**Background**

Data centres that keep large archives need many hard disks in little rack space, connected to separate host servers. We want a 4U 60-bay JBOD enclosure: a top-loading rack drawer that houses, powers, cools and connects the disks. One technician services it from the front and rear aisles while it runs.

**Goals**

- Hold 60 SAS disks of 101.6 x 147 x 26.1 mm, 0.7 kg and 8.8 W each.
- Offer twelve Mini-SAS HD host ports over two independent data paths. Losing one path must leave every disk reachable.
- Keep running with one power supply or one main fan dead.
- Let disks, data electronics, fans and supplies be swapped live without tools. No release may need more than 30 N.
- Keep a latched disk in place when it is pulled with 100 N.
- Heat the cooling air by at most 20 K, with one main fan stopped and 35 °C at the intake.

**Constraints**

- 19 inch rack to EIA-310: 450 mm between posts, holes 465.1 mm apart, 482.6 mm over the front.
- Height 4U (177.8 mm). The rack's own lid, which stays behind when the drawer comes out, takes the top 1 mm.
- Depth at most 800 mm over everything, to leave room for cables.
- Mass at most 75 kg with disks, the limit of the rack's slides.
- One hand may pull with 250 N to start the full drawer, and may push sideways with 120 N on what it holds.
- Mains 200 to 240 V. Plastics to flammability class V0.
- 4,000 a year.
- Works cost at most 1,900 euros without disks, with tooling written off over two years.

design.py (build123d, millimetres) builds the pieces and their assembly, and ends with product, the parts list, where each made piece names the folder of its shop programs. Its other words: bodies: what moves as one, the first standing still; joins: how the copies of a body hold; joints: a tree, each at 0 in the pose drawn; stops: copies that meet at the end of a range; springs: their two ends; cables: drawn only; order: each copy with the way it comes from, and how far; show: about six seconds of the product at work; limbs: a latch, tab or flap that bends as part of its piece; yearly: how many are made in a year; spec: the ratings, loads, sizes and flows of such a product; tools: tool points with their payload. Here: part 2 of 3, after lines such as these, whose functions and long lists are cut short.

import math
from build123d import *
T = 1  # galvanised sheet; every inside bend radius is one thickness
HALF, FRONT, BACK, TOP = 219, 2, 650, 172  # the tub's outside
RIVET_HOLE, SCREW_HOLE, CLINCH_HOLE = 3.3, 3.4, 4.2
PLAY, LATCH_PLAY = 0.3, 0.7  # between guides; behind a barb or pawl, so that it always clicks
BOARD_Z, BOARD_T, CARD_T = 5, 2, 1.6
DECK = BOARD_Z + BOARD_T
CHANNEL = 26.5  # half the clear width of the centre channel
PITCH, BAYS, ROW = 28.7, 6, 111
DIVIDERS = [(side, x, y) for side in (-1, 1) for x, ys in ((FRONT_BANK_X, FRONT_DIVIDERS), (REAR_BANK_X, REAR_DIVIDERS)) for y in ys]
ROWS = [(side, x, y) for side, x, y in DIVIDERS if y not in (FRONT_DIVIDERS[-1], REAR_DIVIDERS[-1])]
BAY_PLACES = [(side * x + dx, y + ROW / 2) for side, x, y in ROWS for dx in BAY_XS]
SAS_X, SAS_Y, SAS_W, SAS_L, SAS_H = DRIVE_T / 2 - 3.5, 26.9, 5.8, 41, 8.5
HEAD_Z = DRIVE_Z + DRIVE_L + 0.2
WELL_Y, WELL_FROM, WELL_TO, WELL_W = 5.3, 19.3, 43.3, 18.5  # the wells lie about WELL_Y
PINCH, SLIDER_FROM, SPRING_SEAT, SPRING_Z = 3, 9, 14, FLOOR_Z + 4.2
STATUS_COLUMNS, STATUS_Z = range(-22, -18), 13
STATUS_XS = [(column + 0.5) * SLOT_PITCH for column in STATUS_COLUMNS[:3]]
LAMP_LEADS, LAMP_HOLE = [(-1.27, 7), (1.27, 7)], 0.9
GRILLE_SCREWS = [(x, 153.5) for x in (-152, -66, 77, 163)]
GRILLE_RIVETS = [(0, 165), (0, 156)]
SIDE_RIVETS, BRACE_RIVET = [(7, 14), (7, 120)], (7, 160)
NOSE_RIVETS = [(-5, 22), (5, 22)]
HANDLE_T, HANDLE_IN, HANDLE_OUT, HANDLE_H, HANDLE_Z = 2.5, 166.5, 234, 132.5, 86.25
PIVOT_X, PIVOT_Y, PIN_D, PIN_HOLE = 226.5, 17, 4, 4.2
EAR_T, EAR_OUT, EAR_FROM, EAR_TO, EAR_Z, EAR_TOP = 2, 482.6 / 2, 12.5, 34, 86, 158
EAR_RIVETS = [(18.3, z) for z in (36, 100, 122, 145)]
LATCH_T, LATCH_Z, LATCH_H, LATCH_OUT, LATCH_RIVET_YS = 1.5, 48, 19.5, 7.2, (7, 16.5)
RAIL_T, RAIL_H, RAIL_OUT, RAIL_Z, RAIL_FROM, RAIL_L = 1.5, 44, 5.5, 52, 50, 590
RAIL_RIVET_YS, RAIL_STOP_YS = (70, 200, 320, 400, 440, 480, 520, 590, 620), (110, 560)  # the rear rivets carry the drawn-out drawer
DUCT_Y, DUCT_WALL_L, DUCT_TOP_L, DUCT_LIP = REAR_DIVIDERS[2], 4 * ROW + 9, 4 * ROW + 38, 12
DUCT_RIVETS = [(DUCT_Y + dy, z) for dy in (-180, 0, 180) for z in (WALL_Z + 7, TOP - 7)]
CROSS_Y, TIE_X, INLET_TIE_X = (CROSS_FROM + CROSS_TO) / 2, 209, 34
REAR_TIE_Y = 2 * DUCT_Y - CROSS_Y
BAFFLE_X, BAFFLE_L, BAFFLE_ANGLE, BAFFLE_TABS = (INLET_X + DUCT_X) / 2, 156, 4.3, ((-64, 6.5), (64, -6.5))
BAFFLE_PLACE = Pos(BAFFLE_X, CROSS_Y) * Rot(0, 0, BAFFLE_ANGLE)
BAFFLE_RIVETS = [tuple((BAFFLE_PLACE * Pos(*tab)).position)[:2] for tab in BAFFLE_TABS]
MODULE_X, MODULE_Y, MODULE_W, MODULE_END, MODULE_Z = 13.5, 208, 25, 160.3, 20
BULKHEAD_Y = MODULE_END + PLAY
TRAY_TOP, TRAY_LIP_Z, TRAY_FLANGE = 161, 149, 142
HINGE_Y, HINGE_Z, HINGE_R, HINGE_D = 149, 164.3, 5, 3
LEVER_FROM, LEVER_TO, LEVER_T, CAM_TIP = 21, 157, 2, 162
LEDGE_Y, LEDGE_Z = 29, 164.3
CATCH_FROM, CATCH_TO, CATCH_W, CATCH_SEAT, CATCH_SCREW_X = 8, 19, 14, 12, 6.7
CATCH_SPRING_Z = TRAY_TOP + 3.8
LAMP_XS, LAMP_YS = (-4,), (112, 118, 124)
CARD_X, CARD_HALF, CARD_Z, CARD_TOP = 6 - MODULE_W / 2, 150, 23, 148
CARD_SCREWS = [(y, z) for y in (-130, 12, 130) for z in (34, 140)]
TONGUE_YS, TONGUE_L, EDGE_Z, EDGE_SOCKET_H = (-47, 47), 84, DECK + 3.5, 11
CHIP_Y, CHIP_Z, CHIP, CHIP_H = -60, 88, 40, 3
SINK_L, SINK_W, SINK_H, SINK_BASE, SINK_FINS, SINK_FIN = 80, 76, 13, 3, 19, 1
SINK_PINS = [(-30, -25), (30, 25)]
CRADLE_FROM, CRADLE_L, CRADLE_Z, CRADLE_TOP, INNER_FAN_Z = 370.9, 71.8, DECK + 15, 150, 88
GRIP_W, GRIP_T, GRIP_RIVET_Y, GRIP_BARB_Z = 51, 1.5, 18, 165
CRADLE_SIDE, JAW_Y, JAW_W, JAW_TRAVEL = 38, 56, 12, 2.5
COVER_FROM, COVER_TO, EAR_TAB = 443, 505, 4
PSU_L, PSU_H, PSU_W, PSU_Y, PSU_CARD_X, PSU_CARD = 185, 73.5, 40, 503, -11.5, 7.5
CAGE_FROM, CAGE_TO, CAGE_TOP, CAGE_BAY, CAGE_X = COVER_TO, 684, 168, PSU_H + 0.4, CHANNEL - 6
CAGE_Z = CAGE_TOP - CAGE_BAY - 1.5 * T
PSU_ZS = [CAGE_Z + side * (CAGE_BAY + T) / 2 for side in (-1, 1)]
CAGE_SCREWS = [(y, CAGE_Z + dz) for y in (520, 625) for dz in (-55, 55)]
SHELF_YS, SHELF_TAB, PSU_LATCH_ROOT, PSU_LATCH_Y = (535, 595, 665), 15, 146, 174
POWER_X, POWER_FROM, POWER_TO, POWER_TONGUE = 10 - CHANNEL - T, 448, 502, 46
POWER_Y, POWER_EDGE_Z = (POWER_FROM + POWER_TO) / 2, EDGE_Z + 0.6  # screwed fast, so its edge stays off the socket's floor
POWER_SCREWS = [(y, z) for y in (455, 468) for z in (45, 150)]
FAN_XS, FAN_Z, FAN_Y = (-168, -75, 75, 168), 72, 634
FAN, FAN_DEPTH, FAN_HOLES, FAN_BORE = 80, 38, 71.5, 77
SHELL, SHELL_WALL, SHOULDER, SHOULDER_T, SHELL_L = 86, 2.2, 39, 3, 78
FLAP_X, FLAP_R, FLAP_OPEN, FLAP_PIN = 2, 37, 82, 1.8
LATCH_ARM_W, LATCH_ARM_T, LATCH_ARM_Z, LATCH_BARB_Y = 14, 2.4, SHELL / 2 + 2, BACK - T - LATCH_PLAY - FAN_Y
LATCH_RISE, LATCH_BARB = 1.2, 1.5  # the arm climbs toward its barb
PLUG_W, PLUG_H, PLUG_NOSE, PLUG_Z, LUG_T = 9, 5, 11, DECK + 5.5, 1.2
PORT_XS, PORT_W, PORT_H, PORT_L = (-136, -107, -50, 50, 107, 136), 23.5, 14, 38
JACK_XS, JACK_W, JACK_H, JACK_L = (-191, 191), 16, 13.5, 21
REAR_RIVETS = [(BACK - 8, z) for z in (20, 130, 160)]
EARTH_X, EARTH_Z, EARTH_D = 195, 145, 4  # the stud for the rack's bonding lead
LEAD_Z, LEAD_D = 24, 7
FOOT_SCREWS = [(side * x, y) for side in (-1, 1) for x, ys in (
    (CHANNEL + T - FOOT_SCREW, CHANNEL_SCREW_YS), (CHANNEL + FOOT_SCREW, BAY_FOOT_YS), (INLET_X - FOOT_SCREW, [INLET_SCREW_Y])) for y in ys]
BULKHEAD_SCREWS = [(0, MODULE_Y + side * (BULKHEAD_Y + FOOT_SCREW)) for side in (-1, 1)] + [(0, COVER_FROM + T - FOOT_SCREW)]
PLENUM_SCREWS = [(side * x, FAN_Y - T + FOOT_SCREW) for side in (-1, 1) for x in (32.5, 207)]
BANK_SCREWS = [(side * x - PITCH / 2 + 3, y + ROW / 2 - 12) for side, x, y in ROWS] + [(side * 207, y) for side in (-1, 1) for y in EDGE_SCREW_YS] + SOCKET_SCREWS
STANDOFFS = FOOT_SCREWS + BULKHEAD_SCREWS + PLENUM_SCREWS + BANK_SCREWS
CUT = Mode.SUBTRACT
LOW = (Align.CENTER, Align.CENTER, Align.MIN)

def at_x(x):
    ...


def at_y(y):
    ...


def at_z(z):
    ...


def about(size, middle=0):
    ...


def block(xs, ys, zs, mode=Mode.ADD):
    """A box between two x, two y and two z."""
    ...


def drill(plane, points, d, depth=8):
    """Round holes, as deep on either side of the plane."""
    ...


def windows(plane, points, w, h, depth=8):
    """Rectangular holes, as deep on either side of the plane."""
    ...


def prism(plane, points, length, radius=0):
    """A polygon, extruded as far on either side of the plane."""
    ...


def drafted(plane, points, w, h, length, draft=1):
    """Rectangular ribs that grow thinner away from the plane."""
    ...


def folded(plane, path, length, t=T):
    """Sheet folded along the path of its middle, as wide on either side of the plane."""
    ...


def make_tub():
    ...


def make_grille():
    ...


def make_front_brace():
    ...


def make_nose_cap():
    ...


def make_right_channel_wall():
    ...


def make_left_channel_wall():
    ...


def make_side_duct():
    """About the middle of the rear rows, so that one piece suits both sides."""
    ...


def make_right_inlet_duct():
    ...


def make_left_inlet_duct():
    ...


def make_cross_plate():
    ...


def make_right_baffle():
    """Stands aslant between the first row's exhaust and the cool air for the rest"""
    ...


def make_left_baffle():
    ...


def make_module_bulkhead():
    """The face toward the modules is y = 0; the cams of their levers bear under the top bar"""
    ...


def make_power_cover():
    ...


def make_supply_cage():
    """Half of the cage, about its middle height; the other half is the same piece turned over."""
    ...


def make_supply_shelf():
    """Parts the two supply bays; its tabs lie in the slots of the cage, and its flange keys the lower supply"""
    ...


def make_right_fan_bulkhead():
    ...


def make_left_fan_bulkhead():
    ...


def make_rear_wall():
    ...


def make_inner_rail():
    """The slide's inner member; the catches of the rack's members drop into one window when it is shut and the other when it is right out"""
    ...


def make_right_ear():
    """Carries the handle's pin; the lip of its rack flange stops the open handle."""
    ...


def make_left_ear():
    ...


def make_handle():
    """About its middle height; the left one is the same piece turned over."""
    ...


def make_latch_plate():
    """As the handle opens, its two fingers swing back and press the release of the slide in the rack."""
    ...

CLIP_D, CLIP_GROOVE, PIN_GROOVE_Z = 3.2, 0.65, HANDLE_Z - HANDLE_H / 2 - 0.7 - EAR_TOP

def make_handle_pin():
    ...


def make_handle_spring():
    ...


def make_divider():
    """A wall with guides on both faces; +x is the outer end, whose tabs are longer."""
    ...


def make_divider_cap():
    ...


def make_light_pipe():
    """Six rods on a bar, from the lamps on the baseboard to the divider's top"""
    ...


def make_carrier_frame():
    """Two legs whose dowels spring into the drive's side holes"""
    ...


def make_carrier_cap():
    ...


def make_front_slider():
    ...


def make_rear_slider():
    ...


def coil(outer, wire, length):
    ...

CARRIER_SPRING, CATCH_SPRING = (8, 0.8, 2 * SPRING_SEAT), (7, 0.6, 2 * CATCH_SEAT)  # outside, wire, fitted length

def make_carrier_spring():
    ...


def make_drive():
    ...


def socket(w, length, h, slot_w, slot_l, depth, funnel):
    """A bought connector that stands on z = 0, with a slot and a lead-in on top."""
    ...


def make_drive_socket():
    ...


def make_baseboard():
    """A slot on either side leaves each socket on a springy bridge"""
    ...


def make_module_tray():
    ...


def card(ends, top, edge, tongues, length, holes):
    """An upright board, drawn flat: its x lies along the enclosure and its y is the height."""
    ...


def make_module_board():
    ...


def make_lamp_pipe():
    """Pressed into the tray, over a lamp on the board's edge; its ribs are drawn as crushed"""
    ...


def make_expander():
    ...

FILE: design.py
def sink_section():
    """Corners of the extruded section: a base and fins, with a fin left out for each push pin"""
    pitch = (SINK_W - SINK_FIN) / (SINK_FINS - 1)
    fins = [y for y in ((k - (SINK_FINS - 1) / 2) * pitch for k in range(SINK_FINS)) if all(abs(y - pin) > 2 for _, pin in SINK_PINS)]
    teeth = [point for y in fins for point in ((y - SINK_FIN / 2, SINK_BASE), (y - SINK_FIN / 2, SINK_H), (y + SINK_FIN / 2, SINK_H), (y + SINK_FIN / 2, SINK_BASE))]
    return [(SINK_W / 2, 0), *reversed(teeth[1:-1]), (-SINK_W / 2, 0)]

def make_heat_sink():
    with BuildPart() as sink:
        add(prism(at_x(0), sink_section(), SINK_L))
        drill(at_z(0), SINK_PINS, 3.2, 2 * SINK_H)
    return sink.part


def make_push_pin():
    """With its spring, on the sink's base."""
    grip = SINK_BASE + CHIP_H + CARD_T
    with BuildPart() as pin:
        add(coil(5.6, 0.5, 7))
        with Locations((0, 0, 7)):
            Cylinder(2.8, 1, align=LOW)
        with Locations((0, 0, -grip)):
            Cylinder(1.4, grip + 7, align=LOW)
        with Locations((0, 0, -grip - 3)):
            Cone(1, 2, 3, align=LOW)
        block(about(1), about(5), (-grip - 3, -1), CUT)
    return pin.part


def ledge_window():
    return drafted(at_z(TOP), [(0, LEDGE_Y + 4.6)], 13, 10.4, LEDGE_Z - TOP, 3)


CAM_NECK = [(LEVER_TO + 0.2, HINGE_Z), (LEVER_TO, TOP - LEVER_T)]


def make_rear_lever():
    """Hinged near its outer end; two cams reach under the bulkhead, and the catch lies on the ledge in the inner window."""
    under, low = TOP - LEVER_T, HINGE_Z - 4.8
    with BuildPart() as lever:
        add(drafted(at_z(under), [(side * 10.2, (LEVER_FROM + CAM_TIP) / 2) for side in (-1, 1)], 2, CAM_TIP - LEVER_FROM, low - under, 0.7))
        add(prism(at_x(0), [(0, under), (0, TRAY_TOP), (TRAY_FLANGE + 1, TRAY_TOP), (TRAY_FLANGE + 2.5, low), (CAM_TIP - 3.5, low),
                            (CAM_TIP, HINGE_Z - 2.3), (CAM_TIP, HINGE_Z), *CAM_NECK], MODULE_W), mode=Mode.INTERSECT)
        add(drafted(at_z(under), [(0, LEDGE_Y + 2)], 16, 4, LEDGE_Z - 2 - under))
        block(about(MODULE_W - 0.4), (LEVER_FROM, LEVER_TO), (under, TOP))
        chamfer(lever.edges().group_by(Axis.Z)[-1], 0.5)
        add(ledge_window(), mode=CUT)
        windows(at_z(TOP), [(0, HINGE_Y - 8)], 18.4, 8, 2 * LEVER_T)
        drill(at_x(0), [(HINGE_Y, HINGE_Z)], HINGE_D, 2 * MODULE_W)
    return lever.part


def make_front_lever():
    with BuildPart() as lever:
        add(make_rear_lever())
        drill(at_z(TOP), [(-x, y) for x in LAMP_XS for y in LAMP_YS], 2.2, 2 * LEVER_T)  # the module's three lights
    return lever.part


CATCH_Z, CATCH_NOSE_Z = TRAY_TOP + 0.2, LEDGE_Z + LATCH_PLAY
CATCH_HEEL = [(LEDGE_Y - 0.7, CATCH_Z), (LEDGE_Y - 0.5, CATCH_NOSE_Z)]


def make_catch():
    top, middle, length, tip = TOP - 2.2, (CATCH_FROM + CATCH_TO) / 2, CATCH_TO - CATCH_FROM, LEDGE_Y + 2.2
    with BuildPart() as catch:
        add(drafted(at_z(CATCH_Z), [(side * 3.7, (CATCH_TO - 1 + tip) / 2) for side in (-1, 1)], 2.4, tip - CATCH_TO + 1, top - 0.3 - CATCH_Z, 0.7))
        add(prism(at_x(0), [(0, CATCH_Z), *CATCH_HEEL, (tip, CATCH_NOSE_Z), (tip, CATCH_NOSE_Z + 0.6), (tip - 3, top), (0, top)], CATCH_W), mode=Mode.INTERSECT)
        add(drafted(at_z(CATCH_Z), [(0, middle)], CATCH_W, length, top - CATCH_Z))
        block(about(CATCH_W + 4.4), (CATCH_FROM, CATCH_TO - 1), (CATCH_Z, CATCH_Z + 1.8))  # feet
        for y, high in ((CATCH_FROM + 1.2, TOP), (CATCH_TO - 1.2, TOP - 1)):  # ridges for the finger
            block(about(CATCH_W - 0.4), about(2, y), (top, high))
        add(catch_pocket(), mode=CUT)
        add(drafted(at_z(CATCH_Z), [(0, CATCH_SEAT + 3.6)], CATCH_W - 3, 4, top - 1.3 - CATCH_Z), mode=CUT)
    return catch.part


def catch_pocket():
    return drafted(at_z(CATCH_Z), [(0, CATCH_SEAT - 3)], CATCH_SPRING[0] + 0.8, 6.4, CATCH_SPRING[0] + 0.3, 3)


def catch_tunnel():
    return drafted(at_z(TRAY_TOP), [(0, 0)], CATCH_W + 1.2, 2 * LEVER_FROM + 2, TOP - 2 - TRAY_TOP, 3)


def make_catch_housing():
    with BuildPart() as housing:
        add(drafted(at_z(TRAY_TOP), [(0, 0)], 22, 2 * LEVER_FROM - 1.4, TOP - 0.5 - TRAY_TOP))
        add(catch_tunnel(), mode=CUT)
        windows(at_z(TOP), [(0, side * (CATCH_FROM - PINCH + 10.2)) for side in (-1, 1)], CATCH_W + 0.6, 20, 4)
        windows(at_z(TRAY_TOP), [(0, side * (CATCH_TO + 2.5) / 2) for side in (-1, 1)], CATCH_W + 5, CATCH_TO - 4.5, 4.4)  # the feet's tracks
        with BuildSketch(at_z(TOP - 2)), Locations(*[(side * CATCH_SCREW_X, 0) for side in (-1, 1)]):
            Circle(2.4)
        extrude(amount=TRAY_TOP + 2 - TOP, taper=1)
        drill(at_z(TRAY_TOP), [(side * CATCH_SCREW_X, 0) for side in (-1, 1)], 1.7, 14)
    return housing.part


def make_catch_spring():
    return coil(*CATCH_SPRING)


def make_edge_socket(length=TONGUE_L):
    return socket(7.5, length + 5, EDGE_SOCKET_H, CARD_T + 0.2, length + 0.4, DECK + EDGE_SOCKET_H - EDGE_Z, 1.3)


# ---------------------------------------------------------------- power and cooling
def make_power_board():
    return card((POWER_FROM, POWER_TO), CAGE_TOP - 1, POWER_EDGE_Z, [POWER_Y], POWER_TONGUE, [(POWER_SCREWS, SCREW_HOLE)])


def make_supply_socket():
    """Lies on the power board and takes a supply's card edge."""
    return socket(2 * (PSU_CARD_X - POWER_X - CARD_T / 2), 70, 13.5, CARD_T + 0.2, 64.4, PSU_CARD - 0.5, 1.5)


def make_supply():
    x = PSU_W / 2
    with BuildPart() as supply:
        block(about(PSU_W), (0, PSU_L), about(PSU_H))
        block((PSU_CARD_X, PSU_CARD_X + CARD_T), (-PSU_CARD, 0), about(64))
        block((x - 4, x), (PSU_LATCH_ROOT, PSU_L), about(12), CUT)  # room for the latch
        windows(at_y(PSU_L), [(-2, 21)], 16.3, 24.25, 36)  # IEC C14 inlet
        for dx, dz, length in ((0, -7, 15), (0, 7, 15), (4, 0, 18)):
            block(about(4, dx - 4), (PSU_L - 18, PSU_L - 18 + length), about(2, 21 + dz))
        drill(at_y(PSU_L / 2), [(0, -17)], 18, PSU_L)  # its own fan's air way and guard
        drill(at_y(PSU_L), [(-2, -17)], 32, 60)
        with Locations(at_y(PSU_L - 1)), Locations((-2, -17)), GridLocations(5.5, 0, 5, 1):
            Box(1.2, 33, 2)
    return supply.part


def make_supply_handle():
    return folded(at_z(3), [(-15, PSU_L), (-15, PSU_L + 22.5), (10, PSU_L + 22.5), (10, PSU_L)], 5, 3)


def make_supply_latch():
    x = PSU_W / 2
    with BuildPart() as latch:
        block((x - 0.6, x), (PSU_LATCH_ROOT, PSU_L + 12), about(10))
        add(prism(at_z(0), [(x, PSU_LATCH_Y - 5), (x + 1.6, PSU_LATCH_Y), (x, PSU_LATCH_Y)], 10))
    return latch.part


def fan(size, depth, holes, hole):
    """A bought fan about its axis z, from z = 0 at the inlet; the rotor is drawn as part of it."""
    with BuildPart() as unit:
        with BuildSketch():
            RectangleRounded(size, size, 3.5)
            Circle(size * 0.475, mode=CUT)
            Circle(size * 0.23)
            with GridLocations(holes, holes, 2, 2):
                Circle(hole / 2, mode=CUT)
        extrude(amount=depth)
        with Locations((0, 0, depth - 1.5)), PolarLocations(size * 0.35, 4, 45):
            Box(size * 0.3, 2, 3)
        with Locations((0, 0, depth * 0.4)), PolarLocations(size * 0.33, 5):
            Box(size * 0.24, 1.2, size * 0.3, rotation=(45, 0, 0))
    return unit.part


def make_main_fan():
    return fan(FAN, FAN_DEPTH, FAN_HOLES, 4.3)


def make_inner_fan():
    return fan(40, 56, 32, 3.5)


FAN_SCREWS = [(x * FAN_HOLES / 2, y * FAN_HOLES / 2) for y in (1, -1) for x in (-1, 1)]
INNER_FAN_SCREWS = [(x * 16, INNER_FAN_Z + z * 16) for z in (1, -1) for x in (-1, 1)]

def shell_hollow():
    with BuildPart() as hollow:
        add(drafted(at_z(0), [(0, 0)], SHELL - 2 * SHELL_WALL, SHELL - 2 * SHELL_WALL, SHOULDER, 0.5))
        with Locations((0, 0, SHOULDER)):
            Cone(FAN_BORE / 2, FAN_BORE / 2 - 0.5, SHELL_L - SHOULDER - 2, align=LOW)
    return hollow.part


def make_fan_shell():
    """About its axis z, which points to the rear; +y is down. A collar for the fan, a nozzle for the flaps, a guard"""
    plug, guard = FAN_Z - PLUG_Z, SHELL_L - 2
    with BuildPart() as shell:
        add(drafted(at_z(0), [(0, 0)], SHELL, SHELL, SHOULDER + SHOULDER_T, 0.5))
        with Locations((0, 0, SHOULDER)):
            Cone(FAN_BORE / 2 + SHELL_WALL, FAN_BORE / 2 + SHELL_WALL - 0.5, SHELL_L - SHOULDER, align=LOW)
        add(shell_hollow(), mode=CUT)
        with BuildSketch(at_z(guard)):
            with Locations(*[(side * (9.5 + 7.6 * k), 0) for k in range(4) for side in (-1, 1)], (0, 0)):
                Rectangle(6, FAN)
            Circle(FAN_BORE / 2 - 1.5, mode=Mode.INTERSECT)
            Rectangle(FAN, 4, mode=CUT)
        extrude(amount=2, mode=CUT)
        add(drafted(at_z(guard), [(side * 4.9, 0) for side in (-1, 1)], 2, 3, -3))  # the open flaps rest here
        windows(at_z(SHOULDER), [(x * FLAP_X, y * (FAN_BORE / 2 + 0.5)) for x in (-1, 1) for y in (-1, 1)], FLAP_PIN + 0.3, 3, 2 * FLAP_PIN + 0.5)
        drill(at_z(SHOULDER + SHOULDER_T / 2), FAN_SCREWS, 5.4, SHOULDER_T)
        block(about(16), (SHELL / 2 - 1, plug + 5), (0, LUG_T))
        for side in (-1, 1):
            add(prism(at_x(side * 7.2), [(SHELL / 2 - 1, LUG_T), (plug + 5, LUG_T), (SHELL / 2 - 1, 12)], 1.6), mode=Mode.ADD)
            add(drafted(at_z(0), [(0, side * (SHELL - SHELL_WALL) / 2)], 10, SHELL_WALL, -13, 2.5))  # guide blades
        windows(at_z(0), [(0, plug)], PLUG_W + 0.2, PLUG_H + 0.2)
        drill(at_y(SHELL / 2), [(0, LEAD_Z)], LEAD_D)  # for the fan's leads
    return shell.part


def make_flap():
    """Half a disc on a pin along y; backflow shuts it against the fan"""
    with BuildPart() as flap:
        with Locations((-FLAP_X, 0, 0)):
            Cylinder(FLAP_R, 1.2)
        split(bisect_by=Plane.YZ)
        Cylinder(FLAP_PIN / 2, FAN_BORE + 3.4, rotation=(90, 0, 0))
    return flap.part


LATCH_ROOT = SHOULDER + SHOULDER_T

def make_fan_latch():
    """In the shell's coordinates: a foot under the two upper screws, and an arm whose barb lies behind the rear wall"""
    low, back, tip = -LATCH_ARM_Z, -LATCH_ARM_Z - LATCH_ARM_T, LATCH_BARB_Y - 5
    barb = back - LATCH_RISE - LATCH_BARB
    with BuildPart() as latch:
        add(drafted(at_z(LATCH_ROOT), [(0, back)], LATCH_ARM_W, 10, tip - LATCH_ROOT))
        add(prism(at_x(0), [(low, LATCH_ROOT), (low - LATCH_RISE, tip), (low - LATCH_RISE - 1.2, tip), (barb, LATCH_BARB_Y - 0.6), (barb, LATCH_BARB_Y),
                            (back - LATCH_RISE, LATCH_BARB_Y), (back, LATCH_ROOT)], 2 * LATCH_ARM_W), mode=Mode.INTERSECT)
        with BuildSketch(at_z(LATCH_ROOT)):
            with Locations((0, (back - FAN_HOLES / 2 + 6) / 2)):
                RectangleRounded(FAN_HOLES + 12, 6 - back - FAN_HOLES / 2, 2)
            Circle(FAN_BORE / 2 + SHELL_WALL + PLAY, mode=CUT)
            with Locations(*FAN_SCREWS[2:]):
                Circle(2.7, mode=CUT)
        extrude(amount=2)
    return latch.part


def make_fan_plug():
    """Snaps into a panel whose outer face is z = 0; its nose points to -z."""
    with BuildPart() as plug:
        block(about(PLUG_W), about(PLUG_H), (-PLUG_NOSE, 8))
        chamfer(plug.edges().group_by(Axis.Z)[0], 0.8)
        block(about(PLUG_W + 3), about(PLUG_H + 3), (LUG_T, LUG_T + 1.5))
        add(prism(at_y(0), [(-PLUG_W / 2 - 0.5, 0), (-PLUG_W / 2, -2), (PLUG_W / 2, -2), (PLUG_W / 2 + 0.5, 0)], 3))
    return plug.part


def make_fan_socket():
    return socket(14, 2 * (PLUG_Z - DECK), 12, PLUG_W + 0.4, PLUG_H + 0.4, PLUG_NOSE - 3, 1.8)


def make_fan_cradle():
    """A box that is open to the rear; its top and bottom bear on the edges of its sides"""
    x, y, top, low = CHANNEL - PLAY - T / 2, T / 2, CRADLE_TOP - T / 2, CRADLE_Z + T / 2
    with BuildPart() as cradle:
        add(folded(at_x(0), [(CRADLE_L, top), (y, top), (y, low), (CRADLE_L, low)], 2 * x - 5 * T))
        add(folded(at_z((top + low) / 2), [(-x, CRADLE_SIDE), (-x, y), (x, y), (x, CRADLE_SIDE)], top - low - 5 * T))
        for side, z in ((-1, low), (1, top)):
            block(about(2 * x + T), (4 * T, CRADLE_L), about(T, z))
            block(about(T, side * x), (4 * T, CRADLE_SIDE), about(top - low - T - 0.4, (top + low) / 2))
        drill(at_y(0), [(0, INNER_FAN_Z)], 38)
        drill(at_y(0), INNER_FAN_SCREWS, 4.2)
        drill(at_z(top), [(0, GRIP_RIVET_Y)], RIVET_HOLE)
        windows(at_z(top), [(0, JAW_Y - JAW_TRAVEL + 5)], JAW_W + 2 * PLAY, 10)
        windows(at_z(low), [(0, CRADLE_L / 2)], PLUG_W + 0.2, PLUG_H + 0.2)
    return cradle.part


def make_fan_grip():
    """Two scoops with a springy bar between. Pinching the bar draws the rear scoop forward, and its barb out of the power cover."""
    low, high, tip, jaw = CRADLE_TOP + GRIP_T / 2, TOP - GRIP_T / 2, COVER_FROM + 1.3 - CRADLE_FROM, CRADLE_TOP - T - PLAY
    with BuildPart() as half:
        with BuildSketch():
            with BuildLine():
                FilletPolyline([(2, high), (5, low + 7), (13, low), (25, low), (26, high), (40, high), (41, low), (54, low), (66, low + 7), (69, high)], radius=2.5)
                offset(amount=GRIP_T / 2)
            make_face()
        extrude(amount=GRIP_W / 2, taper=0.5)
        with BuildSketch():  # a jaw under the cradle's top keeps the rear scoop down
            Polygon((JAW_Y - 6, jaw - GRIP_T), (JAW_Y + 2, jaw - GRIP_T), (JAW_Y + 2, low + 2.3), (JAW_Y, low + 1.2), (JAW_Y, jaw), (JAW_Y - 6, jaw), align=None)
        extrude(amount=JAW_W / 2, taper=0.5)
    with BuildPart() as grip:
        add(Plane.YZ * half.part)
        mirror(about=Plane.YZ)
        add(prism(at_x(0), [(66, low + 7), (tip, GRIP_BARB_Z - 0.6), (tip, GRIP_BARB_Z), (67.6, GRIP_BARB_Z)], 3.5))
        drill(at_z(CRADLE_TOP), [(0, GRIP_RIVET_Y)], RIVET_HOLE)
    return grip.part


def make_host_port():
    """A cage with two Mini-SAS HD ports; its mouth is y = 0."""
    with BuildPart() as cage:
        block(about(PORT_W), (-PORT_L, 0), (0, PORT_H))
        windows(at_y(0), [(side * 5.5, PORT_H / 2) for side in (-1, 1)], 10.4, 11.6, 56)
    return cage.part


def make_management_jack():
    with BuildPart() as jack:
        block(about(JACK_W), (-JACK_L, 0), (0, JACK_H))
        block(about(11.9), (-11, 0), (1.5, 8.3), CUT)
        block(about(6.3), (-11, 0), (8.3, 9.9), CUT)
        block(about(4.06), (-11, 0), (9.9, 11.3), CUT)
        block(about(6.3), (-11, -2.4), (9.9, 11.3), CUT)
    return jack.part


def make_status_lamp():
    """A 3 mm LED in a right-angle holder; the grille's face is y = 0."""
    with BuildPart() as lamp:
        block(about(4.6), (3, 9), (DECK, STATUS_Z + 2.5))
        with Locations(at_y(3)), Locations((0, STATUS_Z)):
            Cylinder(1.5, 3.3, align=LOW)
        with Locations(*[(x, y, BOARD_Z - 0.5) for x, y in LAMP_LEADS]):
            Cylinder(0.4, BOARD_T + 0.5, align=LOW)
    return lamp.part


# ---------------------------------------------------------------- fasteners
def make_rivet(grip):
    """A blind rivet as set; its head lies on z = 0."""
    with BuildPart() as rivet:
        with BuildSketch(Plane.XZ):
            Polygon((0, 0.4), (0, -grip - 4.5), (1.4, -grip - 4.5), (2.3, -grip - 1.3), (2.3, -grip), (1.6, -grip), (1.6, 0),
                    (3.35, 0), (3.35, 0.45), (2.1, 1.1), (1, 1.3), (1, 0.4), align=None)
        revolve(axis=Axis.Z)
    return rivet.part


def make_latch_rivet():
    """A solid rivet, whose inner head clears the handle's pin."""
    grip = HANDLE_T + LATCH_T
    with BuildPart() as rivet:
        with BuildSketch(Plane.XZ):
            with BuildLine():
                Polyline((2.8, 0), (1.6, 0), (1.6, -grip), (2.8, -grip))
                RadiusArc((2.8, -grip), (0, -grip - 1.9), 3.1)
                Line((0, -grip - 1.9), (0, 1.9))
                RadiusArc((0, 1.9), (2.8, 0), 3.1)
            make_face()
        revolve(axis=Axis.Z)
    return rivet.part


def make_screw(d, length, head, height):
    with BuildPart() as screw:
        Cylinder(head / 2, height, align=LOW)
        chamfer(screw.edges().sort_by(Axis.Z)[-1], height / 3)
        with Locations((0, 0, -length)):
            Cylinder(d / 2, length, align=LOW)
        with BuildSketch(at_z(height)):
            RegularPolygon(d / 3, 6, major_radius=False)
        extrude(amount=-0.7 * height, mode=CUT)
    return screw.part


def make_standoff(length):
    return coil(CLINCH_HOLE, (CLINCH_HOLE - 3) / 2, length)


def make_clinch_nut():
    with BuildPart() as nut:
        add(coil(6.3, 1.9, 1.5))
        add(Pos(0, 0, -0.9) * coil(CLINCH_HOLE, (CLINCH_HOLE - 2.5) / 2, 0.9))
    return nut.part


def make_earth_stud():
    with BuildPart() as stud:
        Cylinder(EARTH_D / 2, 10, align=LOW)
        chamfer(stud.edges().sort_by(Axis.Z)[-1], 0.45)
    return stud.part


def make_earth_nut():
    with BuildPart() as nut:
        with BuildSketch():
            RegularPolygon(3.5, 6, major_radius=False)
            Circle(EARTH_D / 2, mode=CUT)
        extrude(amount=3.2)
    return nut.part


def make_clip():
    with BuildPart() as clip:
        add(coil(7, 1.9, 0.6))
        block((0, 4), about(2.6), (0, 1), CUT)
    return clip.part


def make_lever_pin():
    with BuildPart() as pin:
        Cylinder(HINGE_D / 2, MODULE_W)
        chamfer(pin.edges().filter_by(GeomType.CIRCLE), 0.2)
    return pin.part


# ---------------------------------------------------------------- places
X, Y, Z = (1, 0, 0), (0, 1, 0), (0, 0, 1)
SIDES = (-1, 1)


def facing(point, way):
    """Puts a piece's origin at the point, with its z along the way."""
    return Plane(point, z_dir=way).location


def on_sides(x, points):
    return [facing((side * x, y, z), (side, 0, 0)) for side in SIDES for y, z in points]


def on_top(z, points):
    return [Pos(x, y, z) for x, y in points]


def both_sides(points):
    return [(side * x, y) for side in SIDES for x, y in points]


TURNED = [Rot(0, 0, 180), Rot(0, 0, 0)]  # left, right
FLIPPED = [Rot(0, 180, 0), Rot(0, 0, 0)]
UPRIGHT, REARWARD = Plane.YZ.location, Rot(-90, 0, 0)
BAY = [Pos(x, y) for x, y in BAY_PLACES]
MODULE = [Pos(side * MODULE_X, MODULE_Y) for side in SIDES]
CHIP_PLACE = [m * Pos(CARD_X + CARD_T, CHIP_Y, CHIP_Z) * UPRIGHT for m in MODULE]
SHELL_PLACE = [Pos(x, FAN_Y, FAN_Z) * REARWARD for x in FAN_XS]
HANDLE = [Pos(0, 0, HANDLE_Z) * flip for flip in FLIPPED]
CRADLE, EARTH = Pos(0, CRADLE_FROM), Pos(EARTH_X, BACK, EARTH_Z) * REARWARD
FLAP_Z = SHOULDER + FLAP_PIN / 2 + 0.1

RIVETS = {  # each row of rivets through two sheets, in the order of the copies
    "duct": on_sides(HALF, DUCT_RIVETS),
    "baffle": on_top(TOP + T, both_sides(BAFFLE_RIVETS)),
    "tie": on_top(TOP + T, both_sides([(x, y) for x in (TIE_X, INLET_TIE_X) for y in (CROSS_Y, REAR_TIE_Y)])),
    "rear": on_sides(HALF, REAR_RIVETS),
    "nose": on_top(TOP + T, NOSE_RIVETS),
    "grille": on_sides(HALF + T, SIDE_RIVETS),
}
SIDE_RIVET_ROWS = {"rail": on_sides(HALF + RAIL_T, [(y, RAIL_Z) for y in RAIL_RIVET_YS]), "grip": [CRADLE * Pos(0, GRIP_RIVET_Y, CRADLE_TOP + GRIP_T)]}
LONG_RIVET_ROWS = {"brace": on_sides(HALF + T, [BRACE_RIVET]), "ear": on_sides(HALF + EAR_T, EAR_RIVETS)}
SCREWS = {
    "bank": on_top(DECK, BANK_SCREWS),
    "foot": on_top(DECK + T, FOOT_SCREWS),
    "bulkhead": on_top(DECK + T, BULKHEAD_SCREWS),
    "plenum": on_top(DECK + T, PLENUM_SCREWS),
    "power": [facing((POWER_X + CARD_T, y, z), X) for y, z in POWER_SCREWS],
    "cage": on_sides(CHANNEL + T, CAGE_SCREWS),
    "module": [m * facing((CARD_X + CARD_T, y, z), X) for m in MODULE for y, z in CARD_SCREWS],
}

if __name__ == "__main__":
    frame, cap, drive, drive_socket = make_carrier_frame(), make_carrier_cap(), make_drive(), make_drive_socket()
    front_slider, rear_slider, carrier_spring = make_front_slider(), make_rear_slider(), make_carrier_spring()
    divider, divider_cap, light_pipe = make_divider(), make_divider_cap(), make_light_pipe()
    side_duct, cross_plate, bulkhead, cage, rail = make_side_duct(), make_cross_plate(), make_module_bulkhead(), make_supply_cage(), make_inner_rail()
    handle, latch_plate, handle_pin, handle_spring, clip = make_handle(), make_latch_plate(), make_handle_pin(), make_handle_spring(), make_clip()
    tray, module_board, expander, sink, push_pin = make_module_tray(), make_module_board(), make_expander(), make_heat_sink(), make_push_pin()
    front_lever, rear_lever, lever_pin = make_front_lever(), make_rear_lever(), make_lever_pin()
    catch, catch_housing, catch_spring, edge_socket = make_catch(), make_catch_housing(), make_catch_spring(), make_edge_socket()
    shell, main_fan, flap, fan_latch, fan_plug, fan_socket = make_fan_shell(), make_main_fan(), make_flap(), make_fan_latch(), make_fan_plug(), make_fan_socket()
    supply, supply_latch, supply_handle, supply_socket = make_supply(), make_supply_latch(), make_supply_handle(), make_supply_socket()
    host_port, jack, lamp, lamp_pipe, clinch_nut = make_host_port(), make_management_jack(), make_status_lamp(), make_lamp_pipe(), make_clinch_nut()
    rivet, side_rivet, long_rivet, black_rivet, latch_rivet = *(make_rivet(grip) for grip in (2 * T, T + RAIL_T, 3 * T, 4 * T)), make_latch_rivet()
    screw, grille_screw, catch_screw = make_screw(3, 6, 6, 0.9), make_screw(2.5, 4, 4.7, 1.3), make_screw(2.2, 6.5, 4.2, 1.8)
    fan_screw, inner_fan_screw = make_screw(5, 16, 9.5, 3.7), make_screw(4, 10, 7, 0.9)
    floor_standoff, standoff, long_standoff = make_standoff(BOARD_Z), make_standoff(6), make_standoff(10)
    assembly = Compound(children=[
        Pos() * make_tub(),  # Tub-1
        Pos() * make_grille(),  # Grille-1
        Pos() * make_front_brace(),  # Front brace-1
        Pos() * make_nose_cap(),  # Nose cap-1
        Pos() * make_rear_wall(),  # Rear wall-1
        Pos() * make_left_channel_wall(),  # Left channel wall-1
        Pos() * make_right_channel_wall(),  # Right channel wall-1
        *[Pos(0, DUCT_Y) * turn * side_duct for turn in TURNED],  # Side duct
        Pos() * make_left_inlet_duct(),  # Left inlet duct-1
        Pos() * make_right_inlet_duct(),  # Right inlet duct-1
        *[Pos(0, 0, TOP + T / 2) * flip * cross_plate for flip in FLIPPED],  # Cross plate
        Pos(-BAFFLE_X, CROSS_Y) * Rot(0, 0, -BAFFLE_ANGLE) * make_left_baffle(),  # Left baffle-1
        BAFFLE_PLACE * make_right_baffle(),  # Right baffle-1
        *[Pos(0, MODULE_Y) * turn * Pos(0, BULKHEAD_Y) * bulkhead for turn in TURNED],  # Module bulkhead
        Pos() * make_power_cover(),  # Power cover-1
        *[Pos(0, 0, CAGE_Z) * flip * cage for flip in FLIPPED],  # Supply cage
        Pos(0, 0, CAGE_Z) * make_supply_shelf(),  # Supply shelf-1
        Pos() * make_left_fan_bulkhead(),  # Left fan bulkhead-1
        Pos() * make_right_fan_bulkhead(),  # Right fan bulkhead-1
        *[Pos(0, 0, RAIL_Z) * flip * Pos(HALF, 0) * rail for flip in FLIPPED],  # Inner rail
        Pos() * make_left_ear(),  # Left ear-1
        Pos() * make_right_ear(),  # Right ear-1
        *[place * handle for place in HANDLE],  # Handle
        *[Pos(0, 0, LATCH_Z) * flip * Pos(HANDLE_OUT, 0) * latch_plate for flip in FLIPPED],  # Latch plate
        *[Pos(side * PIVOT_X, PIVOT_Y, EAR_TOP) * handle_pin for side in SIDES],  # Handle pin

        *[Pos(side * PIVOT_X, PIVOT_Y, EAR_TOP + PIN_GROOVE_Z + 0.03) * turn * clip for side, turn in zip(SIDES, TURNED[::-1])],  # Clip
        *[place * Pos(PIVOT_X, PIVOT_Y) * handle_spring for place in HANDLE],  # Handle spring
        Pos(0, 0, BOARD_Z) * make_baseboard(),  # Baseboard-1
        *[bay * Pos(SAS_X, SAS_Y, DECK) * drive_socket for bay in BAY],  # Drive socket
        *[m * Pos(CARD_X + CARD_T / 2, y, DECK) * edge_socket for m in MODULE for y in TONGUE_YS],  # Module socket
        Pos(POWER_X + CARD_T / 2, POWER_Y, DECK) * make_edge_socket(POWER_TONGUE),  # Power socket-1
        *[Pos(x, FAN_Y - 15, PLUG_Z) * REARWARD * fan_socket for x in FAN_XS],  # Fan socket
        CRADLE * Pos(0, CRADLE_L / 2, DECK) * fan_socket,  # Fan socket-5
        *[Pos(x, BACK + 1, DECK) * host_port for x in PORT_XS],  # Host port
        *[Pos(x, BACK + 1, DECK) * jack for x in JACK_XS],  # Management jack
        *[Pos(x, 0) * lamp for x in STATUS_XS],  # Status lamp
        *[Pos(side * x, y) * TURNED[side > 0] * divider for side, x, y in DIVIDERS],  # Divider
        *[Pos(side * x, y) * TURNED[side > 0] * divider_cap for side, x, y in DIVIDERS],  # Divider cap
        *[Pos(side * x, y) * TURNED[side > 0] * light_pipe for side, x, y in ROWS],  # Light pipe
        *[bay * frame for bay in BAY],  # Carrier frame

        *[bay * cap for bay in BAY],  # Carrier cap
        *[bay * Pos(0, WELL_Y) * Rot(0, 0, 180) * front_slider for bay in BAY],  # Front slider
        *[bay * Pos(0, WELL_Y) * rear_slider for bay in BAY],  # Rear slider
        *[bay * Pos(0, WELL_Y - SPRING_SEAT, SPRING_Z) * REARWARD * carrier_spring for bay in BAY],  # Carrier spring
        *[bay * drive for bay in BAY],  # Drive
        *[m * tray for m in MODULE],  # Module tray
        *[m * Pos(CARD_X, 0) * UPRIGHT * module_board for m in MODULE],  # Module board
        *[m * Pos(x, -y, TRAY_TOP) * lamp_pipe for m in MODULE for x in LAMP_XS for y in LAMP_YS],  # Lamp pipe
        *[place * expander for place in CHIP_PLACE],  # Expander
        *[place * Pos(0, 0, CHIP_H) * sink for place in CHIP_PLACE],  # Heat sink
        *[place * Pos(x, y, CHIP_H + SINK_BASE) * push_pin for place in CHIP_PLACE for x, y in SINK_PINS],  # Push pin
        *[m * Rot(0, 0, 180) * front_lever for m in MODULE],  # Front lever
        *[m * rear_lever for m in MODULE],  # Rear lever
        *[m * facing((0, end * HINGE_Y, HINGE_Z), X) * lever_pin for m in MODULE for end in SIDES],  # Lever pin
        *[m * catch_housing for m in MODULE],  # Catch housing
        *[m * turn * catch for m in MODULE for turn in TURNED],  # Catch
        *[m * Pos(0, -CATCH_SEAT, CATCH_SPRING_Z) * REARWARD * catch_spring for m in MODULE],  # Catch spring
        Pos(POWER_X, 0) * UPRIGHT * make_power_board(),  # Power board-1
        *[Pos(PSU_CARD_X + CARD_T / 2, PSU_Y - 14, z) * REARWARD * supply_socket for z in PSU_ZS],  # Supply socket
        *[Pos(0, PSU_Y, z) * supply for z in PSU_ZS],  # Supply
        *[Pos(0, PSU_Y, z) * supply_latch for z in PSU_ZS],  # Supply latch
        *[Pos(0, PSU_Y, z) * supply_handle for z in PSU_ZS],  # Supply handle
        CRADLE * make_fan_cradle(),  # Fan cradle-1
        CRADLE * make_fan_grip(),  # Fan grip-1
        CRADLE * Pos(0, T, INNER_FAN_Z) * REARWARD * make_inner_fan(),  # Inner fan-1
        *[place * shell for place in SHELL_PLACE],  # Fan shell
        *[place * Pos(0, 0, SHOULDER - FAN_DEPTH) * main_fan for place in SHELL_PLACE],  # Main fan
        *[place * turn * Pos(FLAP_X, 0, FLAP_Z) * Rot(0, -FLAP_OPEN, 0) * flap for place in SHELL_PLACE for turn in TURNED],  # Flap
        *[place * fan_latch for place in SHELL_PLACE],  # Fan latch
        *[place * Pos(0, FAN_Z - PLUG_Z) * fan_plug for place in SHELL_PLACE],  # Fan plug
        CRADLE * Pos(0, CRADLE_L / 2, CRADLE_Z) * fan_plug,  # Fan plug-5
        *[place * rivet for places in RIVETS.values() for place in places],  # Rivet
        *[facing((x, 0, z), (0, -1, 0)) * black_rivet for x, z in GRILLE_RIVETS],  # Black rivet
        *[place * side_rivet for places in SIDE_RIVET_ROWS.values() for place in places],  # Side rivet
        *[place * long_rivet for places in LONG_RIVET_ROWS.values() for place in places],  # Long rivet
        *[place * latch_rivet for place in on_sides(HANDLE_OUT + LATCH_T, [(y, LATCH_Z) for y in LATCH_RIVET_YS])],  # Latch rivet
        *[place * screw for places in SCREWS.values() for place in places],  # Screw
        *[facing((x, 0, z), (0, -1, 0)) * grille_screw for x, z in GRILLE_SCREWS],  # Grille screw
        *[facing((x, 2 * T, z), Y) * clinch_nut for x, z in GRILLE_SCREWS],  # Clinch nut
        EARTH * Pos(0, 0, -T) * make_earth_stud(),  # Earth stud-1
        EARTH * coil(8, 1.85, 1.2),  # Toothed washer-1
        EARTH * Pos(0, 0, 1.2) * make_earth_nut(),  # Earth nut-1
        *[m * facing((side * CATCH_SCREW_X, 0, TRAY_TOP - T), (0, 0, -1)) * catch_screw for m in MODULE for side in SIDES],  # Catch screw
        *[place * Pos(x, y, LATCH_ROOT + (2 if y < 0 else 0)) * fan_screw for place in SHELL_PLACE for x, y in FAN_SCREWS],  # Fan screw
        *[CRADLE * facing((x, 0, z), (0, -1, 0)) * inner_fan_screw for x, z in INNER_FAN_SCREWS],  # Inner fan screw
        *[place * floor_standoff for place in on_top(0, STANDOFFS)],  # Floor standoff
        *[place * standoff for place in on_sides(CAGE_X, CAGE_SCREWS) + [m * facing((-MODULE_W / 2, y, z), X) for m in MODULE for y, z in CARD_SCREWS]],  # Standoff
        *[facing((-CHANNEL - T, y, z), X) * long_standoff for y, z in POWER_SCREWS],  # Long standoff
    ])


# ---------------------------------------------------------------- the product
def copies(name, *numbers):
    """Names of copies: a number as it is given, and a range counted from 1."""
    return [f"{name}-{k}" for n in numbers for k in ([j + 1 for j in n] if isinstance(n, range) else [n])]


def row(name, rows, key):
    """The copies of one row of rivets or screws."""
    first = sum(len(places) for places in list(rows.values())[:list(rows).index(key)])
    return copies(name, range(first, first + len(rows[key])))


def half(names, side):
    return names[side * len(names) // 2:(side + 1) * len(names) // 2]


def put(names, way, travel, **more):
    return {"put": [names] if isinstance(names, str) else names, "from": way, "travel": travel, **more}


def sideways(names, shift):
    """Lowered beside its place, then pushed home along x."""
    return {"put": names, "path": [[shift, 0, 0], [0, 0, 180]]}


def made(name, material, finish, **more):
    return {name: {"folder": name.lower().replace(" ", "_"), "material": material, "finish": finish, **more}}


def bought(name, what, material, finish, grams, **more):
    return {name: {"bought": what, "material": material, "finish": finish, "grams": grams, **more}}


def thread(male, d, pitch, length):
    return [{"male": male, "d": d, "pitch": pitch, "from": [0, 0, 0], "to": [0, 0, length]}]


def point(place, *at):
    return list((place * Pos(*at)).position)


GALVANISED, STEEL, STRONG, PIN_STEEL, BLEND = "galvanised steel DX51D", "steel DC01", "structural steel S355", "bolt steel 23MnB4", "PC-ABS V0"
ZINC, POWDER, BLACK, GREY, ORANGE = "zinc steel", "#333336 paint", "black plastic", "#48484a plastic", "#f0661e plastic"
UP, DOWN, AHEAD, BEHIND, LEFT, RIGHT = Z, (0, 0, -1), (0, -1, 0), Y, (-1, 0, 0), X
OUT, IN = (LEFT, RIGHT), (RIGHT, LEFT)
HANDS = ("Left", "Right")
SUPPLY = "CRPS power supply 185 x 73.5 x 40, 230 V in, 12 V 1600 W, with fuse, fan and C14 inlet"

pieces = {}
for name in ("Tub", "Front brace", "Nose cap", "Rear wall", "Side duct", "Cross plate", "Module bulkhead", "Power cover", "Supply cage", "Supply shelf", "Inner rail",
             "Latch plate", "Divider cap", "Module tray", "Fan cradle", *[f"{hand} {kind}" for hand in HANDS for kind in ("channel wall", "inlet duct", "baffle", "fan bulkhead")]):
    pieces |= made(name, GALVANISED, ZINC)
for entry in (
    made("Grille", STEEL, POWDER), made("Handle", STRONG, POWDER), made("Handle pin", PIN_STEEL, ZINC), made("Handle spring", "spring steel", "steel"),
    *[made(f"{hand} ear", STRONG, ZINC) for hand in HANDS],
    made("Divider", BLEND, BLACK), made("Light pipe", "PC V0", "clear"), made("Carrier frame", BLEND, BLACK), made("Carrier cap", BLEND, GREY),
    made("Front slider", "PBT V0 lubricated", ORANGE), made("Rear slider", "PBT V0 lubricated", ORANGE), made("Carrier spring", "spring steel", "steel"),
    made("Front lever", "PA6-GF30 V0", GREY), made("Rear lever", "PA6-GF30 V0", GREY), made("Catch", "PBT V0 lubricated", ORANGE),
    made("Catch housing", BLEND, "light grey plastic"), made("Catch spring", "spring steel", "steel"), made("Heat sink", "aluminium 6063-T6", "aluminium"),
    made("Fan shell", BLEND, BLACK), made("Flap", BLEND, BLACK), made("Fan latch", BLEND, ORANGE), made("Fan grip", BLEND, ORANGE),
    made("Baseboard", "FR4", "green"), made("Module board", "FR4", "green"), made("Power board", "FR4", "green"),
    bought("Drive", "3.5 inch SAS hard disk 18 TB, 8.8 W", "aluminium", "aluminium", 690, prop=True),
    bought("Drive socket", "SAS receptacle SFF-8680, 29 contacts, upright, SMT", "LCP", BLACK, 3),
    bought("Module socket", "card edge connector, 164 contacts at 1.0, upright, SMT", "LCP", BLACK, 9),
    bought("Power socket", "power card edge connector 100 A, upright, SMT", "LCP", BLACK, 12),
    bought("Supply socket", "CRPS card edge connector 2 x 25, right angle, SMT", "LCP", BLACK, 18),
    bought("Fan socket", "blind-mate header, 4 contacts, polarised, 5 A, SMT", "LCP", BLACK, 2),
    bought("Fan plug", "blind-mate plug, 4 contacts, polarised, 5 A, snap-in, float 0.5", "PA6", BLACK, 2),
    bought("Host port", "Mini-SAS HD cage 1 x 2 with connectors, SFF-8644, press-fit", "nickel silver", "nickel", 14),
    bought("Management jack", "RJ45 jack, shielded, with magnetics, SMT", "brass", "nickel", 5),
    bought("Status lamp", "LED 3 mm in right-angle holder, 2 V 10 mA", "epoxy", "grey plastic", 0.4),
    bought("Lamp pipe", "ribbed press-in light pipe 2.4 x 12.7", "PC", "clear", 0.1),
    bought("Expander", "SAS expander chip, 12 Gb/s, BGA 40 x 40, 22 W", "copper", "nickel", 18),
    bought("Push pin", "heat sink push pin 3 mm with spring", "PA6", BLACK, 0.5, flexible=True),
    bought("Supply", SUPPLY, "steel", ZINC, 1000), bought("Supply latch", SUPPLY, "spring steel", "#1a9c94 plastic", 3, flexible=True),
    bought("Supply handle", SUPPLY, "PA6", BLACK, 2),
    bought("Main fan", "fan 80 x 38 12 V 30 W 130 CFM 750 Pa, PWM, ribbed frame", "PBT", BLACK, 190),
    bought("Inner fan", "fan 40 x 56 12 V 14 W 30 CFM 900 Pa, PWM, ribbed frame", "PBT", BLACK, 90),
    bought("Lever pin", "grooved pin 3 x 25, DIN 1473", "steel", "steel", 1.4),
    *[bought(name, f"steel blind rivet 3.2 x {length}, dome", "mild steel", finish, 0.6, set=True) for name, length, finish in (
        ("Rivet", 6, ZINC), ("Black rivet", 8, "blackened steel"), ("Side rivet", 6, ZINC), ("Long rivet", 8, ZINC))],
    bought("Screw", "wafer head screw M3 x 6, hex socket, with locking patch", "steel", ZINC, 0.5, threads=thread(True, 3, 0.5, -6)),
    bought("Fan screw", "fan screw 5 x 16, thread-forming, pan head", "steel", ZINC, 2.7, threads=thread(True, 5, -1.6, -16)),
    bought("Inner fan screw", "fan screw 4 x 10, thread-forming, wafer head", "steel", ZINC, 1, threads=thread(True, 4, -1.4, -10)),
    bought("Grille screw", "button head screw M2.5 x 4, hex socket, with locking patch", "steel", ZINC, 0.3, threads=thread(True, 2.5, 0.45, -4)),
    bought("Toothed washer", "toothed lock washer 4.3, DIN 6798 A", "spring steel", ZINC, 0.2),
    {"Catch screw": {"bought": "TAPPING 2.2x6.5"}, "Clip": {"bought": "DIN6799 3.2"}, "Clinch nut": {"bought": "CLINCH M2.5"},
     "Latch rivet": {"bought": "RIVET 3.2x4"}, "Earth stud": {"bought": "STUD M4x10"}, "Earth nut": {"bought": "ISO4032 M4"},
     "Floor standoff": {"bought": f"STANDOFF M3x{BOARD_Z}"}, "Standoff": {"bought": "STANDOFF M3x6"}, "Long standoff": {"bought": "STANDOFF M3x10"}},
):
    pieces |= entry

bodies, joins, joints, stops, springs, cables, limbs, units = {"frame": []}, [], [], [], [], [], [], []
ON_BASEBOARD = (copies("Drive socket", range(len(BAY))) + copies("Module socket", range(4)) + ["Power socket-1"] + copies("Fan socket", range(5))
                + copies("Host port", range(6)) + copies("Management jack", 1, 2) + copies("Status lamp", range(3)))
joins += [[name, "Baseboard-1", "solder"] for name in ON_BASEBOARD]
joins += [[name, "Power board-1", "solder"] for name in copies("Supply socket", 1, 2)]
joins += [[name, "Front brace-1", "press"] for name in copies("Clinch nut", range(4))] + [["Earth stud-1", "Rear wall-1", "press"]]
joins += [[name, "Tub-1", "press"] for name in copies("Floor standoff", range(len(STANDOFFS)))]
joins += [[name, "Left channel wall-1", "press"] for name in copies("Long standoff", range(4))]
joins += [[f"Standoff-{k + 1}", f"Supply cage-{k // 4 + 1}", "press"] for k in range(8)]


def slide(name, on, at, axis, travel, **more):
    joints.append({"name": name, "type": "slide", "on": on, "moves": name, "at": at, "axis": axis, "range": [0, travel], **more})


def hinge(name, on, at, axis, angles, **more):
    joints.append({"name": name, "type": "hinge", "on": on, "moves": name, "at": at, "axis": axis, "range": angles, **more})


def stop(joint, at, *between):
    stops.append({"joint": joint, "at": at, "between": between})


def leads(body, fan_end, plug_end, way):
    """A fan's four leads: ground, 12 V, tacho and PWM."""
    for k, colour in enumerate(("black", "red", "yellow", "blue")):
        cables.append({"d": 1.3, "finish": f"{colour} plastic", "through": [[body, [p[0] + 1.4 * (k - 1.5), p[1], p[2]], w] for p, w in ((fan_end, DOWN), (plug_end, way))]})


SWAPPED = (3, 16, 33, 52)
for k, bay in enumerate(BAY, 1):
    carrier, front, rear = (f"{name} {k}" if k in SWAPPED else "frame" for name in ("carrier", "front pinch", "rear pinch"))
    frame, cap, drive, spring = (f"{name}-{k}" for name in ("Carrier frame", "Carrier cap", "Drive", "Carrier spring"))
    joins += [[cap, frame, "snap"], [drive, frame, "snap"]]
    springs.append({"copy": spring, "from": [front, point(bay, 0, WELL_Y - SPRING_SEAT, SPRING_Z)], "to": [rear, point(bay, 0, WELL_Y + SPRING_SEAT, SPRING_Z)]})
    units.append({"group": f"drive {k}", "steps": [{"put": [frame]}, put(drive, DOWN, 140)]})
    if k in SWAPPED:
        bodies |= {carrier: [frame, cap, drive, spring], front: [f"Front slider-{k}"], rear: [f"Rear slider-{k}"]}
        slide(carrier, "frame", point(bay, 0, 0, HEAD_Z), UP, 165, comes_out=True, holds_by="hand", after={front: PINCH, rear: PINCH})
        stop(carrier, 0, frame, f"Divider-{DIVIDERS.index(ROWS[(k - 1) // BAYS]) + 1}")
        for pinch, way in ((front, BEHIND), (rear, AHEAD)):
            slide(pinch, carrier, point(bay, 0, WELL_Y - way[1] * WELL_FROM, SPRING_Z), way, PINCH)
            stop(pinch, PINCH, bodies[pinch][0], cap)
EVERY = range(len(BAY))
units += [put([f"@drive {k + 1}" for k in EVERY], UP, 170),
          *[{"put": copies(name, EVERY), "path": [[0, shift, 0], [0, 0, 15]]} for name, shift in (("Front slider", PINCH), ("Rear slider", -PINCH))],
          put(copies("Carrier spring", EVERY), UP, 15), put(copies("Carrier cap", EVERY), UP, 15)]

for side, place in enumerate(MODULE):
    k, module = side + 1, f"module {side + 1}"
    tray, board, chip, sink, housing, spring = (f"{name}-{k}" for name in ("Module tray", "Module board", "Expander", "Heat sink", "Catch housing", "Catch spring"))
    posts, screws, pipes = (half(names, side) for names in (copies("Standoff", range(8, 20)), row("Screw", SCREWS, "module"), copies("Lamp pipe", range(6))))
    push_pins, catches, pins, catch_screws = (half(copies(name, range(4)), side) for name in ("Push pin", "Catch", "Lever pin", "Catch screw"))
    levers = [f"Front lever-{k}", f"Rear lever-{k}"]
    bodies[module] = [tray, board, chip, sink, housing, spring, *posts, *screws, *pipes, *push_pins, *catch_screws]
    joins += [[name, tray, "press"] for name in posts + pipes] + [[chip, board, "solder"]] + [[pin, board, "snap"] for pin in push_pins]
    opened = {}
    for end, word, lever, pin, catch in zip(SIDES, ("front", "rear"), levers, pins, catches):
        lever_joint, catch_joint = f"{word} lever {k}", f"{word} catch {k}"
        bodies |= {lever_joint: [lever, pin], catch_joint: [catch]}
        joins.append([pin, lever, "press"])
        slide(catch_joint, module, point(place, 0, end * CATCH_SEAT, CATCH_SPRING_Z), (0, -end, 0), PINCH)
        hinge(lever_joint, module, point(place, 0, end * HINGE_Y, HINGE_Z), (-end, 0, 0), [0, 94], after={catch_joint: PINCH}, holds_by=[catch, lever])
        stop(catch_joint, PINCH, catch, housing)
        stop(lever_joint, 94, lever, tray)
        opened |= {catch_joint: PINCH, lever_joint: 90}
    slide(module, "frame", point(place, 0, 0, TRAY_TOP), UP, 165, comes_out=True, holds_by="hand", after=opened)
    stop(module, 0, board, f"Module socket-{2 * k}")
    springs.append({"copy": spring, "from": [f"front catch {k}", point(place, 0, -CATCH_SEAT, CATCH_SPRING_Z)], "to": [f"rear catch {k}", point(place, 0, CATCH_SEAT, CATCH_SPRING_Z)]})
    units += [{"group": f"module card {k}", "steps": [{"put": [board]}, put(chip, RIGHT, 10), put(sink, RIGHT, 10), put(push_pins, RIGHT, 25)]},
              {"group": module, "steps": [{"put": [tray]}, put(posts, LEFT, 10), put(pipes, UP, 15), put(levers, UP, 20), put(pins, RIGHT, 30),
                                          *[{"put": [catch], "path": [[0, -11 * end, 0], [0, 0, 15]]} for end, catch in zip(SIDES, catches)], put(spring, UP, 15),
                                          put(housing, UP, 15), put(catch_screws, DOWN, 10), put(f"@module card {k}", RIGHT, 30), put(screws, RIGHT, 20)]}]
units += [{"group": "modules", "steps": [{"put": ["@module 1", "@module 2"]}, put("Module bulkhead-1", AHEAD, 10), put("Module bulkhead-2", BEHIND, 10)]},
          put("@modules", UP, 170), put(row("Screw", SCREWS, "bulkhead"), UP, 10), put("Nose cap-1", UP, 10), put(row("Rivet", RIVETS, "nose"), UP, 10)]
